Households with small kitchens keep fruit, vegetables and tins in bags on the floor, where they bruise and get in the way. They need a wire basket trolley: open to the air, filled and emptied from the side, and rolled by hand to the worktop or table. It must roll off in any direction and stand in a narrow gap beside a cupboard.

It is sold in a carton. One person puts it together at home with ordinary hand tools and can retighten it later. It lives indoors among damp produce and is wiped with household cleaner. People will lean on it and shove it when a wheel catches.

| Need | Target or limit |
|---|---|
| Yearly volume | 50,000 |
| Goods | Four kinds kept apart, 5 kg of each |
| Room for each kind | At least 5 litres, with 100 mm clear above to reach in |
| Smallest round goods held | 40 mm across |
| Floor sag under 5 kg | At most 5 mm |
| Handle height | 800 to 1,050 mm |
| Floor space, wheels at any angle | At most 520 x 410 mm |
| Empty mass | At most 5 kg |
| Leaning on a handle | 250 N down, no lasting bend |
| Shove at a handle | 45 N level, no lasting bend or looseness |
| Push to start, fully loaded, hard floor | At most 20 N |
| Push at the handle that tips it, fully loaded | At least 25 N in any direction |
| Carton | At most 950 x 420 x 250 mm |
| Rust | None in sight after three years |
| Shop price | About 60 euros |

**Design reasoning**

**What 20 kg and a hard shove ask**

I allow 4.2 kg for the trolley, so it weighs 24.2 kg full, or 237 N. Each castor carries 59 N, and 59 + 250/2 = 184 N when someone leans on the middle of the handle above it. At the end of the straight grip, 58 mm off the middle, it is 59 + 250 x 191 / 266 = 239 N. The 45 N shove is close to what tips the full trolley lengthways, taken about the legs' centres: 237 x 0.18 / 0.91 = 47 N. Before it tips, the joints must resist 45 N x 0.91 m = 41 Nm of sway.

**One column of baskets, and no rails**

Two levels with two baskets each would stand lower. Within 520 mm, less the swing of the castors, each basket would be about 200 mm wide. But each would reach only one end frame, and its inner edge would need another support. Four full-width baskets in one column each reach both ends.

The column hangs between two inverted-U tube frames whose tops are the handles. Separate cross rails could tie the frames together. Four rails of the frame's tube, 343 mm long, add 0.47 kg and eight joints, and the baskets still need rims. So the rims do the tying, which serves the price.

The legs stand 361 mm apart along the trolley and 266 mm across it. With all wheels turned inward, the floor contacts lie 113 mm from the middle, and the full trolley tips at 237 x 113 / 910 = 29 N. Wider legs would help, but the castors already swing 50 mm beyond the legs' centres, so the floor space leaves room for only 410 - 367 = 43 mm more.

**Baskets that nest**

Each basket is a closed tube rim with eight U-shaped wires each way, welded at all 64 crossings and under the rim. The walls lean 25 degrees, so empty baskets nest in steps of 15.5 mm, where upright walls would not nest at all. Four make a stack 145 mm high.

A basket is 92 mm deep below the rim's centre and holds about 6.6 litres. At a tier pitch of 220 mm, 121 mm stays clear above each of the three lower rims, and the top basket is open above.

The wire is 2.5 mm mild steel. If sixteen wires share 50 N, each takes 3.1 N over at most 263 mm and sags 1.8 mm. A 2 mm wire would sag 4.5 mm, which leaves little for uneven loads. The clear gaps are 32 and 30.5 mm.

The welds at the crossings and under the rim are a weak spot. The wires are pressed only 0.04 mm into each other, which joins them over about 3.14 x 2.5 x 0.04 = 0.3 mm2. They are pressed no deeper into the rim, where 32 welds carry all the basket's goods over about 3.14 x √(13 x 2.5) x 0.04 = 0.7 mm2 each. How deep they must be pressed for a sound weld has still to be worked out and tried.

The rim is 13 x 0.8 mm tube. A 6 mm solid rod weighs about the same but has a ninth of the stiffness (64 against 573 mm4), and the rims are what stop the sway.

**Frames sized by a leaning user**

The frames are 18 x 0.8 mm tube. Leaning at mid-handle gives 250 x 266 / 4 = 16.6 Nm, or 93 MPa. A 12 mm tube would reach 225 MPa, at the edge of yield for mild steel (235). A 1.2 mm wall on frames and rims would take the trolley to about 5.3 kg.

The bends have a 75 mm radius, 4.2 diameters, and end 36 mm above the centres of the top screw holes. The handle keeps 116 mm of straight grip, 910 mm high.

**Clamping thin tubes without crushing them**

Sixteen joints share the sway, at 41 / 16 = 2.6 Nm each. An M5 screw tightened to 3 Nm clamps with about 3 kN. If it squeezed the bare leg, the tube would yield at roughly 0.3 kN, taking 30 mm of its length to share the load. The joint needs about 0.6 kN (2.6 Nm over the 4.1 mm radius of the clamped face).

So a steel bush enters through a 9 mm hole in the leg's outer wall and bears on the inside of the inner wall. Screw, bush, wall and nut form a solid stack. The bush's smallest section, 29 mm2, sees 103 MPa.

The rim's 0.8 mm wall cannot hold a thread either. A nut runs through both walls and is welded to both. Its head is a saddle that fits the leg and keeps it square. The 2.6 Nm reaches the rim as about 200 N at each wall.

**Castors that must start under 20 N**

Each castor has two 50 mm wheels that turn separately, so they roll in opposite directions as it swivels and scrub little. They trail the stem by 20 mm.

The stem's tip stands on one greased 5 mm ball. If its collar ran on the body instead, at a mean radius of 6 mm, friction would add 0.15 x 237 x 6 / 20 = 11 N to the starting push. I estimate that push at 14 N with the ball. The collar therefore stands 1 mm clear. Two journals about 34 mm apart take the tilt.

**Damp, plating and trapped liquid**

Stainless tube and wire would need no plating, but they do not suit a 60 euro trolley. Frames and baskets are mild steel, nickel-chrome plated after welding so that the welds are covered too. Hollow parts carry bath liquid with them. Each rim has two 3 mm holes underneath, and each leg a 4 mm drain just above its foot. Frames hang feet down in the baths.

**Making 50,000 a year**

- Frames and rims are bent from tube, then drilled. The rim's nut holes lie only 2 mm from its bends, so drilling comes last.
- Wires are straightened, bent and cut from coil, then resistance welded in a jig.
- Saddle nuts and bushes, 800,000 of each, are metal injection moulded. Their curved seats come from the mould. The nut is 16MnCr5, which can be welded, and the bush 42CrMo4. Neither is hardened.
- Leg sockets, castor stems and axles are cold headed from C10C.
- Castor bodies are moulded in PA6 and wheels in PP, with draft on the hood, ribs, hub and treads.
- Stainless screws with a locking patch, stainless spring washers, axle washers and balls are bought.

**From jig to kitchen**

The factory welds wires to rims, then nuts into rims and sockets into legs, taps the threads and plates. Wheels go on the castor body, and the axle is pushed through and curled over its washer. The ball drops in and the stem snaps home.

The buyer screws the baskets loosely to one frame, the lowest first, adds the other frame, squares the rack and tightens the screws with a 4 mm key. The castors, with their spring washers, go in with a 16 mm spanner.

**Check against the brief**

- Volume: the processes suit it.
- Four kinds, 5 litres, 100 mm reach: met, with 6.6 litres and 121 mm.
- 40 mm goods: met in the floor and the four walls, **missed at the corners**. There the gap between the outer wires widens to about 62 mm under the rim, so small fruit can roll out of a heaped basket. A wire further out would miss the flat floor and have no crossing to weld to. A short wire must cross each corner instead, welded to both outer wires at a height that stops 40 mm goods above and below it. About 30 mm below the rim's centre would do, but its welds need the deeper press that has still to be found.
- Sag: 1.8 mm by the sum for the wires alone; to be tested.
- Handle height: met, 910 mm.
- Floor space: met, about 462 x 367 mm with castors swung out.
- Mass: met, 4.2 kg.
- Leaning: 93 MPa in the handle and, with the lean at the end of the grip, about 180 MPa at the castor stem's thread root (239 N x 20 mm); to be tested.
- Shove: the basket joints' sum holds, with 3 kN of clamp against 0.6 kN, but the castor stem is not yet shown to. If one caught wheel takes the whole push just as the trolley tips, the thread's root sees about (45 x 72 + 118 x 20) / 26.5 = 210 MPa. The yield of the headed C10C must be settled against that, or a stronger steel chosen. The nut's welds and the joints' grip are to be tested.
- Starting push: estimated at 14 N greased, but about 20 N once the grease has gone, which leaves no margin. How the grease is kept in or renewed has to be worked out; then the push is to be tested.
- Tipping: met with the goods centred, 29 N, but **missed with the goods to one side**. If they all lie more than about 20 mm off the middle, it falls below 25 N. The legs and rims must stand 40 mm wider, with the eight long wires spread to gaps of 32 + 40 / 7 = 38 mm. That still fits the floor space at 407 mm and the carton at 403 mm, and lets the goods lie (237 x 133 - 25 x 910) / 196 = 45 mm to one side; the wires' sag grows to 1.8 x (303 / 263)^3 = 2.8 mm and the handle's stress to 93 x 306 / 266 = 107 MPa. The wider baskets wait for the deeper press at the wires' crossings too.
- Carton: met, about 840 x 363 x 181 mm with the frames laid on the nested baskets.
- Assembly: two hand tools, and the screws can be retightened.
- Rust: to be tested on the plating; the basket screws and spring washers are stainless, as blackened ones would rust.
- Price: not costed; the 32 saddle parts, the welding and the plating above all must be, before release. Plated mild steel, rims that replace rails, and identical baskets and frames serve it.

Other weak spots I accept: draft opens the wheel's play on its axle from 0.2 to 0.42 mm, and the ball beds a small dent into the soft stem.

Safe leaning is **missed**: there are no brakes, so the trolley can roll away from someone leaning on it. Two castors must have foot brakes, with pedals that stay inside the 50 mm swing, as the widened trolley will have only 3 mm of floor space to spare. The pedal's pivot and latch, its place on the castor body and its grip on both wheels have still to be worked out and tried. The model that follows has none of these: the brakes, the deeper welds, the corner wires, and the wider legs and rims. All of them must be in it before release.

design.py (build123d, millimetres) builds the pieces and their assembly, and ends with product, the parts list, where each made piece names the folder of its shop programs. Its other words: bodies: what moves as one, the first standing still; joins: how the copies of a body hold; joints: a tree, each at 0 in the pose drawn; rolls: how it runs on the floor; order: each copy with the way it comes from, and how far; show: about six seconds of the product at work; set: formed after fitting; along: threaded on before the wire is fixed; carries: the load of its use; yearly: how many are made in a year; spec: the ratings, loads, sizes and flows of such a product.

FILE: design.py
"""Four-tier wire basket trolley on twin-wheel swivel castors."""

from math import cos, radians, sin, tan

from build123d import *


# Side frames
HEIGHT = 910
FRAME_D, FRAME_BEND_R = 18, 75
TUBE_WALL = 0.8
LEG_Y = 133
SCREW_HOLE_D, BUSH_HOLE_D = 5.5, 9  # in the inner and the outer wall
DRAIN_D, DRAIN_H = 4, 4  # over each foot, in the inner wall: it empties the leg down to the socket's pilot after each bath

# Baskets
TIERS, LOWEST_TIER, TIER_PITCH = 4, 130, 220
TIER_HEIGHTS = [LOWEST_TIER + k * TIER_PITCH for k in range(TIERS)]
RIM_D, RIM_X, RIM_Y, RIM_BEND_R = 13, 163.5, 175, 36  # half spans and radius of the centre line
VENT_D, VENT_X = 3, 100  # underneath, near two opposite corners: they vent the rim for welding and drain it after plating
SEAM_GAP = 0.1
BASKET_DEPTH, WALL_SLOPE = 92, 25
WIRE_D, WIRE_BEND_R = 2.5, 6
SET_DOWN = 0.04
LONG_WIRES, LONG_PITCH = 8, 34.6
CROSS_WIRES, CROSS_PITCH = 8, 33
WIRE_KNEE, WIRE_TAIL = 5, 4  # each end runs under the rim, across its centre line

# Basket joint: an ISO 4762 M5x30 screw and a steel bush clamp the leg's inner wall into a saddle nut that is welded in the rim
SCREW_D, SCREW_PITCH, SCREW_LENGTH, SCREW_POINT = 5, 0.8, 30, 0.6  # bought with a nylon locking patch, tightened to 3 Nm
SCREW_HEAD_D, SCREW_HEAD_H, SCREW_HEAD_BEVEL = 8.5, 5, 0.4
SCREW_KEY, SCREW_KEY_DEPTH = 4, 2.75  # for a 4 mm hexagon key
BUSH_D, BUSH_DRAFT, FLANGE_D, FLANGE_T, FLANGE_H, FLANGE_TAPER = 8.8, 0.5, 11, 1, 2.5, 5
SADDLE_D, SADDLE_DEPTH, SKIRT_TAPER, NUT_DRAFT = 14, 3, 20, 0.5
NUT_SEAT, NUT_D, NUT_HOLE_D, NUT_CHAMFER = 1.5, 8, 8.1, 0.5  # the nut's shank runs through both walls of the rim
NUT_HEAD_H, SKIRT_Z = NUT_SEAT + SADDLE_DEPTH, NUT_SEAT / 2
LEG_X = RIM_X + RIM_D / 2 + NUT_SEAT + FRAME_D / 2

# Wheel and axle
WHEEL_D, WHEEL_WIDTH, WHEEL_WALL, WHEEL_EDGE_R = 50, 13.5, 2.5, 1.5
FACE_RING_D, FACE_RING_W = 44, 1
WHEEL_RIBS, RIB_T, ROOT_R = 6, 1.2, 0.6
AXLE_D, AXLE_HEAD_D, AXLE_HEAD_H, AXLE_HEAD_R = 5, 7.5, 1.5, 1
RECESS_D, RECESS_DEPTH = 8.5, 1
HUB_D, BORE_PLAY, END_PLAY = 10.5, 0.2, 0.2
TENON_D, TENON_BORE, SHOULDER_CHAMFER, CURL_D, CURL_H = 3, 1.8, 0.3, 4.8, 0.6  # the axle's hollow end
WASHER_BORE, WASHER_D, WASHER_T = 3.2, 7, 0.5  # ISO 7089 M3
CASTOR_WIDTH = 44
WHEEL_Y = CASTOR_WIDTH / 2 - WHEEL_WIDTH
AXLE_Z = WHEEL_D / 2
AXLE_GRIP = CASTOR_WIDTH - 2 * RECESS_DEPTH + 2 * END_PLAY
DRAFT, BORE_DRAFT = 1, 0.5

# Castor body
TRAIL, CASTOR_ANGLE = 20, -73
HOOD_R, HOOD_WALL, HOOD_WIDTH = 28.5, 2.4, 29
HOOD_FRONT, HOOD_TAIL = 185, -35  # degrees round the axle, from the trailing side
BOSS_D, BOSS_TOP = 17, 62
SLEEVE_D, CUP_D, WEB_T, WEB_BOTTOM = 12, 9.5, 2, 8
WEB_RIBS, WEB_RIB_T, WEB_RIB_WIDTH = 3, 1.5, 13
LIP_Z, LIP_H, LIP_BARB, LIP_ARC = 30, 2.5, 0.55, 90
TONGUE_TOP, TONGUE_SLIT, WINDOW_GAP = 43, 1.5, 0.5
CUP_TOP = AXLE_Z + 2
BALL_D, BALL_Z = 5, 18  # the swivel's thrust bearing; it, both journals and the axle are greased

# Castor stem: ISO metric M8x15 stud, collar for a 16 mm spanner
COLLAR_AF, COLLAR_D, COLLAR_H, COLLAR_BEVEL, COLLAR_GAP = 16, 19, 7, 1, 1
COLLAR_Z = BOSS_TOP + COLLAR_GAP
SHANK_D, NECK_H = 7.2, 2  # the thread's blank
STUD_D, STUD_PITCH, STUD_LENGTH, STUD_CHAMFER = 8, 1.25, 15, 0.8
PIN_D, JOURNAL_LENGTH, TIP_D, TIP_LENGTH, TIP_CHAMFER, TIP_CONE = 8, 9, 5, 7, 0.5, 1.5  # upper and lower journal
GROOVE_D, GROOVE_W, GROOVE_PLAY = 5.8, 3.5, 0.3
PIN_LENGTH, GROOVE_Z = COLLAR_Z - BALL_Z - BALL_D / 2, LIP_Z - GROOVE_PLAY - COLLAR_Z
TIP_PROFILE = [(0, -PIN_LENGTH), (TIP_D / 2 - TIP_CHAMFER, -PIN_LENGTH), (TIP_D / 2, TIP_CHAMFER - PIN_LENGTH),
               (TIP_D / 2, TIP_LENGTH - PIN_LENGTH), (SHANK_D / 2, TIP_LENGTH + TIP_CONE - PIN_LENGTH)]
JOURNAL_PROFILE = [(SHANK_D / 2, -JOURNAL_LENGTH - 1), (PIN_D / 2, -JOURNAL_LENGTH), (PIN_D / 2, 0)]
COLLAR_PROFILE = [(COLLAR_AF / 2, 0), (COLLAR_D / 2, COLLAR_BEVEL), (COLLAR_D / 2, COLLAR_H - COLLAR_BEVEL), (COLLAR_AF / 2, COLLAR_H)]
LOCK_BORE, LOCK_D, LOCK_T = 8.4, 15, 0.5  # DIN 137 M8 spring washer, pressed flat

# Leg socket
SOCKET_FLANGE_H = 1.5
SOCKET_D, SOCKET_LENGTH = 12, 13
PILOT_D, PILOT_H, PILOT_CHAMFER = 16, 4, 1  # slips into the leg's bore; so short that the weld fuses its land and leaves no crevice
MOUTH_D, MOUTH_DEPTH = 8.6, 2.5  # clears the run-out of the stud's thread
SOCKET_Z = COLLAR_Z + COLLAR_H + LOCK_T
FOOT_Z = SOCKET_Z + SOCKET_FLANGE_H

ON, UNDER = (Align.CENTER, Align.CENTER, Align.MIN), (Align.CENTER, Align.CENTER, Align.MAX)
LEGS = [(x, y) for x in (-LEG_X, LEG_X) for y in (-LEG_Y, LEG_Y)]


def swept(path, diameter, wall=0):
    """Round wire or tube along a centre line."""
    with BuildPart() as stock:
        with BuildSketch(Plane(path @ 0, z_dir=path % 0)):
            Circle(diameter / 2)
            if wall:
                Circle(diameter / 2 - wall, mode=Mode.SUBTRACT)
        sweep(path=path)
    return stock.part


def frame_line():
    top = HEIGHT - FRAME_D / 2
    with BuildLine(Plane.YZ) as line:
        FilletPolyline((-LEG_Y, FOOT_Z), (-LEG_Y, top), (LEG_Y, top), (LEG_Y, FOOT_Z), radius=FRAME_BEND_R)
    return line.wire()


def make_side_frame():
    """Its outer side is +x."""
    with BuildPart() as frame:
        add(swept(frame_line(), FRAME_D, TUBE_WALL))
        with Locations(Plane.YZ.offset(FRAME_D / 2)):
            with Locations([(y, z) for y in (-LEG_Y, LEG_Y) for z in TIER_HEIGHTS]):
                CounterBoreHole(SCREW_HOLE_D / 2, BUSH_HOLE_D / 2, FRAME_D / 2)
        with BuildSketch(Plane.YZ):
            with Locations([(y, FOOT_Z + DRAIN_H) for y in (-LEG_Y, LEG_Y)]):
                Circle(DRAIN_D / 2)
        extrude(amount=-FRAME_D, mode=Mode.SUBTRACT)
    return frame.part


def rim_line():
    corners = [(RIM_X, RIM_Y), (-RIM_X, RIM_Y), (-RIM_X, -RIM_Y), (RIM_X, -RIM_Y)]
    with BuildLine() as line:
        FilletPolyline((RIM_X, SEAM_GAP / 2), *corners, (RIM_X, -SEAM_GAP / 2), radius=RIM_BEND_R)
    return line.wire()


def make_rim():
    """One tube, butt welded in the middle of an end."""
    with BuildPart() as rim:
        add(swept(rim_line(), RIM_D, TUBE_WALL))
        with BuildSketch(Plane.YZ):
            with Locations((-LEG_Y, 0), (LEG_Y, 0)):
                Circle(NUT_HOLE_D / 2)
        extrude(amount=LEG_X, both=True, mode=Mode.SUBTRACT)
        with Locations((-VENT_X, -RIM_Y), (VENT_X, RIM_Y)):
            Cylinder(VENT_D / 2, RIM_D, align=UNDER, mode=Mode.SUBTRACT)
    return rim.part


def wire_line(half_span, depth):
    """A flared U below the rim's centre plane, with a tail under the rim at each end."""
    top, bottom = SET_DOWN - (RIM_D + WIRE_D) / 2, -depth + WIRE_D / 2
    knee = half_span - WIRE_KNEE
    heel = knee - (top - bottom) * tan(radians(WALL_SLOPE))
    half = [(heel, bottom), (knee, top), (half_span + WIRE_TAIL, top)]
    with BuildLine(Plane.XZ) as line:
        FilletPolyline(*[(-x, z) for x, z in reversed(half)], *half, radius=WIRE_BEND_R)
    return line.wire()


def long_wire_line():
    return wire_line(RIM_X, BASKET_DEPTH - WIRE_D + SET_DOWN)


def cross_wire_line():
    return wire_line(RIM_Y, BASKET_DEPTH)


def make_long_wire():
    return swept(long_wire_line(), WIRE_D)


def make_cross_wire():
    return swept(cross_wire_line(), WIRE_D)


def make_saddle_bush():
    """The screw bears on z = 0. The flange hugs the leg, which lies along x; the tip bears inside its far wall, so the tube isn't crushed."""
    leg = Location((0, 0, FLANGE_T + FRAME_D / 2), (0, 90, 0))
    with BuildPart() as bush:
        with BuildSketch(Plane.XY.offset(FLANGE_H)):
            Circle(FLANGE_D / 2)
        extrude(amount=-FLANGE_H, taper=FLANGE_TAPER)
        with Locations(leg):
            Cylinder(FRAME_D / 2, 2 * FLANGE_D, mode=Mode.SUBTRACT)
        with BuildSketch(Plane.XY.offset(FLANGE_T)):
            Circle(BUSH_D / 2)
        extrude(amount=FRAME_D, taper=DRAFT)
        with Locations(leg):
            bore = Cylinder(FRAME_D / 2 - TUBE_WALL, 2 * FLANGE_D, mode=Mode.PRIVATE)
        add(bore + Cylinder(FLANGE_D, FRAME_D / 2, align=ON, mode=Mode.PRIVATE), mode=Mode.INTERSECT)
        with BuildSketch(Plane.XY.offset(FLANGE_T + FRAME_D)):
            Circle(SCREW_HOLE_D / 2)
        extrude(amount=-FLANGE_T - FRAME_D, taper=-BUSH_DRAFT, mode=Mode.SUBTRACT)
    return bush.part


def make_saddle_nut(tapped=True):
    """Welded to both walls of the rim, then tapped M5. The leg lies in its hollow, along x, which holds it square to the basket.
    Its skirt is coped to the rim, which lies along y, so that its edge meets the tube all round."""
    with BuildPart() as nut:
        with BuildSketch(Plane.XY.offset(SKIRT_Z)) as waist:
            Circle(SADDLE_D / 2)
        extrude(amount=NUT_HEAD_H - SKIRT_Z, taper=NUT_DRAFT)
        extrude(waist.sketch, amount=-RIM_D / 2, taper=SKIRT_TAPER)
        with Locations((0, 0, -RIM_D / 2)):
            Cylinder(RIM_D / 2, 2 * SADDLE_D, rotation=(90, 0, 0), mode=Mode.SUBTRACT)
        with BuildSketch(Plane.XY.offset(SKIRT_Z)):
            Circle(NUT_D / 2)
        extrude(amount=-SKIRT_Z - RIM_D, taper=NUT_DRAFT)
        chamfer(nut.edges().sort_by(Axis.Z)[0], NUT_CHAMFER)
        with Locations((0, 0, NUT_SEAT + FRAME_D / 2)):
            Cylinder(FRAME_D / 2, 2 * SADDLE_D, rotation=(0, 90, 0), mode=Mode.SUBTRACT)
        if tapped:
            Hole(SCREW_D / 2)
    return nut.part


def make_basket_screw():
    with BuildPart() as screw:
        Cylinder(SCREW_HEAD_D / 2, SCREW_HEAD_H, align=ON)
        chamfer(screw.edges().sort_by(Axis.Z)[-1], SCREW_HEAD_BEVEL)
        Cylinder(SCREW_D / 2, SCREW_LENGTH, align=UNDER)
        chamfer(screw.edges().sort_by(Axis.Z)[0], SCREW_POINT)
        with BuildSketch(Plane.XY.offset(SCREW_HEAD_H)):
            RegularPolygon(SCREW_KEY / 2, 6, major_radius=False)
        extrude(amount=-SCREW_KEY_DEPTH, mode=Mode.SUBTRACT)
    return screw.part


def make_washer(bore, diameter, thickness):
    with BuildPart() as washer:
        Cylinder(diameter / 2, thickness, align=ON)
        Hole(bore / 2)
    return washer.part


def make_leg_socket():
    """A flanged steel nut, welded into the leg's end and then tapped M8."""
    with BuildPart() as socket:
        Cylinder(FRAME_D / 2, SOCKET_FLANGE_H, align=ON)
        Cylinder(PILOT_D / 2, PILOT_H, align=ON)
        chamfer(socket.edges().sort_by(Axis.Z)[-1], PILOT_CHAMFER)
        Cylinder(SOCKET_D / 2, SOCKET_LENGTH, align=ON)
        with Locations(Plane.YX):
            CounterBoreHole(STUD_D / 2, MOUTH_D / 2, MOUTH_DEPTH)
    return socket.part


def make_castor_stem():
    """Origin under the collar, which stands clear of the boss: the tip carries the weight, on the ball."""
    with BuildPart() as stem:
        with BuildSketch(Plane.XZ):
            Polygon(*TIP_PROFILE, *JOURNAL_PROFILE, *COLLAR_PROFILE, (0, COLLAR_H), align=None)
            Rectangle(SHANK_D / 2, COLLAR_H + NECK_H, align=Align.MIN)
            with Locations((0, COLLAR_H + NECK_H)):
                Rectangle(STUD_D / 2, STUD_LENGTH - NECK_H, align=Align.MIN)
            with Locations((GROOVE_D / 2, GROOVE_Z)):
                Rectangle(PIN_D, GROOVE_W, align=Align.MIN, mode=Mode.SUBTRACT)
        revolve(axis=Axis.Z)
        chamfer(stem.edges().sort_by(Axis.Z)[-1], STUD_CHAMFER)
        with BuildSketch():
            Circle(COLLAR_D)
            RegularPolygon(COLLAR_AF / 2, 6, major_radius=False, mode=Mode.SUBTRACT)
        extrude(amount=COLLAR_H, mode=Mode.SUBTRACT)
    return stem.part


def make_stem_bore():
    """The room for stem and ball. The lip stands on the trailing side, which the load leaves free; its top is a lead-in."""
    slope, lip = tan(radians(BORE_DRAFT)), SHANK_D / 2 - LIP_BARB
    # each journal has its running play at its own lower end
    upper = (PIN_D + BORE_PLAY) / 2 - (COLLAR_Z - JOURNAL_LENGTH - LIP_Z) * slope
    lower = (TIP_D + BORE_PLAY) / 2 - BALL_D * slope
    with BuildPart() as bore:
        with BuildSketch(Plane.XY.offset(LIP_Z)):
            Circle(upper)
        extrude(amount=BOSS_TOP - LIP_Z, taper=-BORE_DRAFT)
        with BuildSketch(Plane.XZ.rotated((0, 0, -LIP_ARC / 2))):
            with Locations((lip, LIP_Z)):
                Polygon((0, 0), (2 * LIP_BARB, 0), (2 * LIP_BARB, LIP_H + 1), (0, 1), align=None)
        revolve(axis=Axis.Z, revolution_arc=LIP_ARC, mode=Mode.SUBTRACT)
        with BuildSketch(Plane.XY.offset(BALL_Z - BALL_D / 2)):
            Circle(lower)
        extrude(amount=LIP_Z - BALL_Z + BALL_D / 2, taper=-BORE_DRAFT)
        fillet(bore.edges().sort_by(Axis.Z)[0], BALL_D / 2)
    return bore.part


def make_castor_body():
    """Origin on the floor under the stem; the wheels trail toward +x."""
    middle = Plane.XZ.shift_origin((TRAIL, 0, AXLE_Z))
    hood_r = HOOD_R - HOOD_WALL / 2
    left, right = -SHANK_D / 2 - WINDOW_GAP, SLEEVE_D / 2 + TONGUE_SLIT
    with BuildPart() as body:
        # boss, cut back clear of the wheels
        with BuildSketch(Plane.XY.offset(LIP_Z)):
            Circle(BOSS_D / 2)
        extrude(amount=BOSS_TOP - LIP_Z)
        with BuildSketch(middle):
            Circle(hood_r)
        extrude(amount=BOSS_D, both=True, mode=Mode.SUBTRACT)
        # hood
        with BuildSketch(middle):
            with BuildLine():
                arc = CenterArc((0, 0), hood_r, HOOD_TAIL, HOOD_FRONT - HOOD_TAIL)
            SlotArc(arc, HOOD_WALL)
        extrude(amount=HOOD_WIDTH / 2, both=True, taper=DRAFT)
        # web, with a window round the tongue
        with BuildSketch(Plane.XZ):
            with Locations((TRAIL, AXLE_Z)):
                Circle(hood_r)
            Rectangle(4 * HOOD_R, 2 * WEB_BOTTOM, mode=Mode.SUBTRACT)
            with BuildLine():
                FilletPolyline((left, CUP_TOP), (right, CUP_TOP), (right, TONGUE_TOP), (left, TONGUE_TOP), radius=1, close=True)
            make_face(mode=Mode.SUBTRACT)
        extrude(amount=WEB_T / 2, both=True)
        # sleeve between the wheels; a slit frees its trailing side as a springy tongue
        with BuildSketch(Plane.XY.offset(LIP_Z)):
            Circle(SLEEVE_D / 2)
        extrude(amount=BOSS_TOP - LIP_Z)
        with BuildSketch(Plane.XZ):
            with Locations((SHANK_D / 2 - LIP_BARB - TONGUE_SLIT, (CUP_TOP + TONGUE_TOP) / 2)):
                SlotOverall(TONGUE_TOP - CUP_TOP - WINDOW_GAP, TONGUE_SLIT, rotation=90)
        extrude(amount=SLEEVE_D / 2, both=True, mode=Mode.SUBTRACT)
        # cup for the ball and the stem's tip
        with Locations((0, 0, BALL_Z)):
            Sphere(CUP_D / 2)
            Cylinder(CUP_D / 2, CUP_TOP - BALL_Z, align=ON)
        # hub and its ribs; the front one ties the cup to hub and hood
        with BuildSketch(middle):
            with PolarLocations(hood_r / 2, WEB_RIBS, angular_range=180, endpoint=True):
                Rectangle(hood_r, WEB_RIB_T)
        extrude(amount=WEB_RIB_WIDTH / 2, both=True, taper=DRAFT)
        with BuildSketch(middle):
            Circle(HUB_D / 2)
        extrude(amount=WHEEL_Y - END_PLAY, both=True, taper=DRAFT)
        with Locations(middle):
            Cylinder((AXLE_D + BORE_PLAY) / 2, CASTOR_WIDTH, mode=Mode.SUBTRACT)
        add(make_stem_bore(), mode=Mode.SUBTRACT)
    return body.part


def make_wheel():
    """Open toward z = 0, the side next to the castor body."""
    r, floor = WHEEL_D / 2, WHEEL_WIDTH - WHEEL_WALL
    with BuildPart() as wheel:
        with BuildSketch():
            Circle(r)
        extrude(amount=WHEEL_WIDTH, taper=DRAFT)
        fillet(wheel.edges().sort_by(Axis.Z)[-1], WHEEL_EDGE_R)
        # pockets between hub, ribs and tread
        with BuildSketch() as pockets:
            Circle(r - WHEEL_WALL)
            Circle(HUB_D / 2, mode=Mode.SUBTRACT)
            with PolarLocations(r / 2, WHEEL_RIBS):
                Rectangle(r, RIB_T, mode=Mode.SUBTRACT)
            fillet(pockets.vertices(), 2 * ROOT_R)
        extrude(amount=floor, taper=DRAFT, mode=Mode.SUBTRACT)
        fillet(wheel.edges().filter_by_position(Axis.Z, floor - 0.1, floor + 0.1), ROOT_R)
        # ring in the face, recess for the axle's head, bore
        with Locations((0, 0, WHEEL_WIDTH)):
            Torus(FACE_RING_D / 2, FACE_RING_W / 2, mode=Mode.SUBTRACT)
            Hole(RECESS_D / 2, RECESS_DEPTH)
        with BuildSketch(Plane.XY.offset(WHEEL_WIDTH - RECESS_DEPTH)):
            Circle((AXLE_D + BORE_PLAY) / 2)
        extrude(amount=-WHEEL_WIDTH, taper=-BORE_DRAFT, mode=Mode.SUBTRACT)
    return wheel.part


def make_axle(tail=0):
    """A shoulder rivet: its hollow end is curled over a washer that seats on the shoulder. With a tail."""
    with BuildPart() as axle:
        Cylinder(AXLE_D / 2, AXLE_GRIP)
        chamfer(axle.edges().sort_by(Axis.Z)[0], SHOULDER_CHAMFER)
        with Locations((0, 0, AXLE_GRIP / 2)):
            Cylinder(AXLE_HEAD_D / 2, AXLE_HEAD_H, align=ON)
        fillet(axle.edges().sort_by(Axis.Z)[-1], AXLE_HEAD_R)
        with BuildSketch(Plane.XZ):
            with Locations((TENON_BORE / 2, -AXLE_GRIP / 2)):
                Rectangle((TENON_D - TENON_BORE) / 2, WASHER_T + tail, align=(Align.MIN, Align.MAX))
            if not tail:
                with Locations((TENON_BORE / 2, -AXLE_GRIP / 2 - WASHER_T)):
                    Rectangle((CURL_D - TENON_BORE) / 2, CURL_H, align=(Align.MIN, Align.MAX))
        revolve(axis=Axis.Z)
        if not tail:
            fillet(axle.edges().group_by(Axis.Z)[0], CURL_H - 0.1)
    return axle.part


def spread(count, pitch):
    return [(k - (count - 1) / 2) * pitch for k in range(count)]

if __name__ == "__main__":
    frame, rim, long_wire, cross_wire = make_side_frame(), make_rim(), make_long_wire(), make_cross_wire()
    nut, bush, screw, socket = make_saddle_nut(), make_saddle_bush(), make_basket_screw(), make_leg_socket()
    stem, body, wheel, axle = make_castor_stem(), make_castor_body(), make_wheel(), make_axle()
    lock, washer, ball = make_washer(LOCK_BORE, LOCK_D, LOCK_T), make_washer(WASHER_BORE, WASHER_D, WASHER_T), Sphere(BALL_D / 2)
    fixings = [Pos(x, y, z) * Rot(0, 90 if x > 0 else -90, 0) for z in TIER_HEIGHTS for x, y in LEGS]
    castors = [Pos(x, y, 0) * Rot(0, 0, CASTOR_ANGLE) for x, y in LEGS]
    hubs = [castor * Pos(TRAIL, 0, AXLE_Z) for castor in castors]
    assembly = Compound(children=[
        *[Rot(0, 0, turn) * Pos(LEG_X, 0, 0) * frame for turn in (180, 0)],  # Side frame
        *[Pos(0, 0, z) * rim for z in TIER_HEIGHTS],  # Rim
        *[Pos(0, y, z) * long_wire for z in TIER_HEIGHTS for y in spread(LONG_WIRES, LONG_PITCH)],  # Long wire
        *[Pos(x, 0, z) * Rot(0, 0, 90) * cross_wire for z in TIER_HEIGHTS for x in spread(CROSS_WIRES, CROSS_PITCH)],  # Cross wire
        *[place * Pos(0, 0, -FRAME_D / 2 - NUT_SEAT) * nut for place in fixings],  # Saddle nut
        *[place * Pos(0, 0, FRAME_D / 2 + FLANGE_T) * Rot(180, 0, 0) * bush for place in fixings],  # Saddle bush
        *[place * Pos(0, 0, FRAME_D / 2 + FLANGE_T) * screw for place in fixings],  # Basket screw
        *[Pos(x, y, SOCKET_Z) * socket for x, y in LEGS],  # Leg socket
        *[Pos(x, y, SOCKET_Z - LOCK_T) * lock for x, y in LEGS],  # Spring washer
        *[Pos(x, y, COLLAR_Z) * stem for x, y in LEGS],  # Castor stem
        *[Pos(x, y, BALL_Z) * ball for x, y in LEGS],  # Ball
        *[castor * body for castor in castors],  # Castor body
        *[hub * Rot(side, 0, 0) * Pos(0, 0, WHEEL_Y) * wheel for hub in hubs for side in (90, -90)],  # Wheel
        *[hub * Rot(90, 0, 0) * axle for hub in hubs],  # Axle
        *[hub * Rot(-90, 0, 0) * Pos(0, 0, AXLE_GRIP / 2) * washer for hub in hubs],  # Axle washer
    ])


def copies(piece, count, group=0):
    """The names of the copies of a piece in one basket, castor or side."""
    return [f"{piece}-{group * count + k + 1}" for k in range(count)]


AHEAD = Vector(-cos(radians(CASTOR_ANGLE)), -sin(radians(CASTOR_ANGLE)), 0)
ACROSS = Vector(0, 0, 1).cross(AHEAD)
UP, DOWN, LEFT, RIGHT = [0, 0, 1], [0, 0, -1], [-1, 0, 0], [1, 0, 0]
bodies, joins, joints, order = {"rack": ["Side frame-1"]}, [], [], []

for tier in range(TIERS):
    hoop, nuts = f"Rim-{tier + 1}", copies("Saddle nut", 4, tier)
    longs, crosses = copies("Long wire", LONG_WIRES, tier), copies("Cross wire", CROSS_WIRES, tier)
    # resistance welds at every crossing and under the rim
    joins += [[a, b, "weld"] for a in longs for b in crosses] + [[wire, hoop, "weld"] for wire in longs + crosses]
    # each nut is TIG welded round the edge of its skirt and round its inner end
    joins += [[name, hoop, "weld"] for name in nuts]
    order.append({"group": f"basket {tier + 1}", "steps": [
        {"put": crosses},
        {"put": longs, "from": UP, "travel": 110},
        {"put": [hoop], "from": UP, "travel": 30},
        {"put": nuts[:2], "from": LEFT, "travel": 20},
        {"put": nuts[2:], "from": RIGHT, "travel": 20}]})

for k, (x, y) in enumerate(LEGS):
    n, wheels = k + 1, copies("Wheel", 2, k)
    bodies |= {f"castor {n}": [f"{piece}-{n}" for piece in ("Castor body", "Ball", "Axle", "Axle washer")]} | {name.lower(): [name] for name in wheels}
    # the socket is TIG welded round its flange; the axle is a slip fit in the hub
    joins += [[f"Leg socket-{n}", f"Side frame-{k // 2 + 1}", "weld"], [f"Axle-{n}", f"Axle washer-{n}", "stake"],
              [f"Castor stem-{n}", f"Castor body-{n}", "snap"]]
    joints.append({"name": f"swivel {n}", "type": "hinge", "on": "rack", "moves": f"castor {n}", "at": [x, y, BOSS_TOP], "axis": UP})
    joints += [{"name": name.lower(), "type": "hinge", "on": f"castor {n}", "moves": name.lower(),
                "at": Vector(x, y, AXLE_Z) - AHEAD * TRAIL, "axis": ACROSS} for name in wheels]
    order.append({"group": f"castor {n}", "steps": [
        {"put": [f"Castor body-{n}"]},
        {"put": wheels[:1], "from": ACROSS, "travel": 20},
        {"put": wheels[1:], "from": -ACROSS, "travel": 20},
        {"put": [f"Axle washer-{n}"], "from": -ACROSS, "travel": 10},
        {"put": [f"Axle-{n}"], "from": ACROSS, "travel": 55},
        {"put": [f"Ball-{n}"], "from": UP, "travel": 50},
        {"put": [f"Castor stem-{n}"], "from": UP, "travel": 45},
        {"put": [f"Spring washer-{n}"], "from": UP, "travel": 20}]})

for side in range(2):
    order.append({"group": f"side {side + 1}", "steps": [
        {"put": [f"Side frame-{side + 1}"]},
        {"put": copies("Leg socket", 2, side), "from": DOWN, "travel": 30}]})

order.append({"put": ["@side 1"]})
for tier in range(TIERS):
    order += [{"put": [f"@basket {tier + 1}"], "from": RIGHT, "travel": 50},
              *[{"put": copies(piece, 4, tier)[:2], "from": LEFT, "travel": 35} for piece in ("Saddle bush", "Basket screw")]]
order += [{"put": ["@side 2"], "from": RIGHT, "travel": 50},
          *[{"put": copies(piece, 4, tier)[2:], "from": RIGHT, "travel": 35} for tier in range(TIERS) for piece in ("Saddle bush", "Basket screw")],
          *[{"put": [f"@castor {k + 1}"], "from": DOWN, "travel": 30} for k in range(4)]]

product = {
    "name": "Four-tier wire basket trolley",
    "yearly": 50000,
    "pieces": {
        "Side frame": {"folder": "side_frame", "material": "mild steel S235", "finish": "chrome"},
        "Rim": {"folder": "rim", "material": "mild steel S235", "finish": "chrome"},
        "Long wire": {"folder": "long_wire", "material": "mild steel S235", "finish": "chrome"},
        "Cross wire": {"folder": "cross_wire", "material": "mild steel S235", "finish": "chrome"},
        "Leg socket": {"folder": "leg_socket", "material": "cold-heading steel C10C", "finish": "chrome",
                       "threads": [{"male": False, "d": STUD_D, "pitch": STUD_PITCH, "from": [0, 0, MOUTH_DEPTH], "to": [0, 0, SOCKET_LENGTH]}]},
        "Castor stem": {"folder": "castor_stem", "material": "cold-heading steel C10C", "finish": "zinc steel",
                        "threads": [{"male": True, "d": STUD_D, "pitch": STUD_PITCH, "from": [0, 0, COLLAR_H + NECK_H], "to": [0, 0, COLLAR_H + STUD_LENGTH]}]},
        "Castor body": {"folder": "castor_body", "material": "PA6", "finish": "#f4520c plastic"},
        "Wheel": {"folder": "wheel", "material": "PP", "finish": "#ff6414 plastic"},
        "Axle": {"folder": "axle", "material": "cold-heading steel C10C", "finish": "zinc steel", "set": True},
        "Saddle nut": {"folder": "saddle_nut", "material": "case-hardening steel 16MnCr5", "finish": "chrome",
                       "threads": [{"male": False, "d": SCREW_D, "pitch": SCREW_PITCH, "from": [0, 0, NUT_SEAT], "to": [0, 0, -RIM_D]}]},
        "Saddle bush": {"folder": "saddle_bush", "material": "alloy steel 42CrMo4", "finish": "chrome"},
        "Basket screw": {"bought": f"ISO4762 M{SCREW_D}x{SCREW_LENGTH}", "finish": "stainless steel"},
        "Spring washer": {"bought": f"DIN137 M{STUD_D}", "finish": "stainless steel"},
        "Axle washer": {"bought": f"ISO7089 M{TENON_D}", "finish": "zinc steel"},
        "Ball": {"bought": f"BALL {BALL_D}"},
    },
    "bodies": bodies,
    "joins": joins,
    "joints": joints,
    "rolls": {"along": AHEAD, "wheels": [[name.lower(), name] for name in copies("Wheel", 8)]},
    "order": order,
    "carries": [{"on": copies("Long wire", LONG_WIRES, tier), "newtons": 50} for tier in range(TIERS)],
    # a user leans on a handle, and pushes it with the force that would tip the loaded trolley
    "spec": {"size": [None, None, HEIGHT], "grams": 4200,
             "loads": [{"on": "Side frame-1", "newtons": 250, "way": DOWN, "at": [-LEG_X, 0, HEIGHT]},
                       {"on": "Side frame-1", "newtons": 45, "way": RIGHT, "at": [-LEG_X, 0, HEIGHT]}]},
    "show": [{"move": {"roll": 300}, "seconds": 2},
             {"move": {f"swivel {k + 1}": 180 for k in range(4)}, "seconds": 1},
             {"move": {"roll": 0}, "seconds": 2},
             {"move": {f"swivel {k + 1}": 360 for k in range(4)}, "seconds": 1}],
}
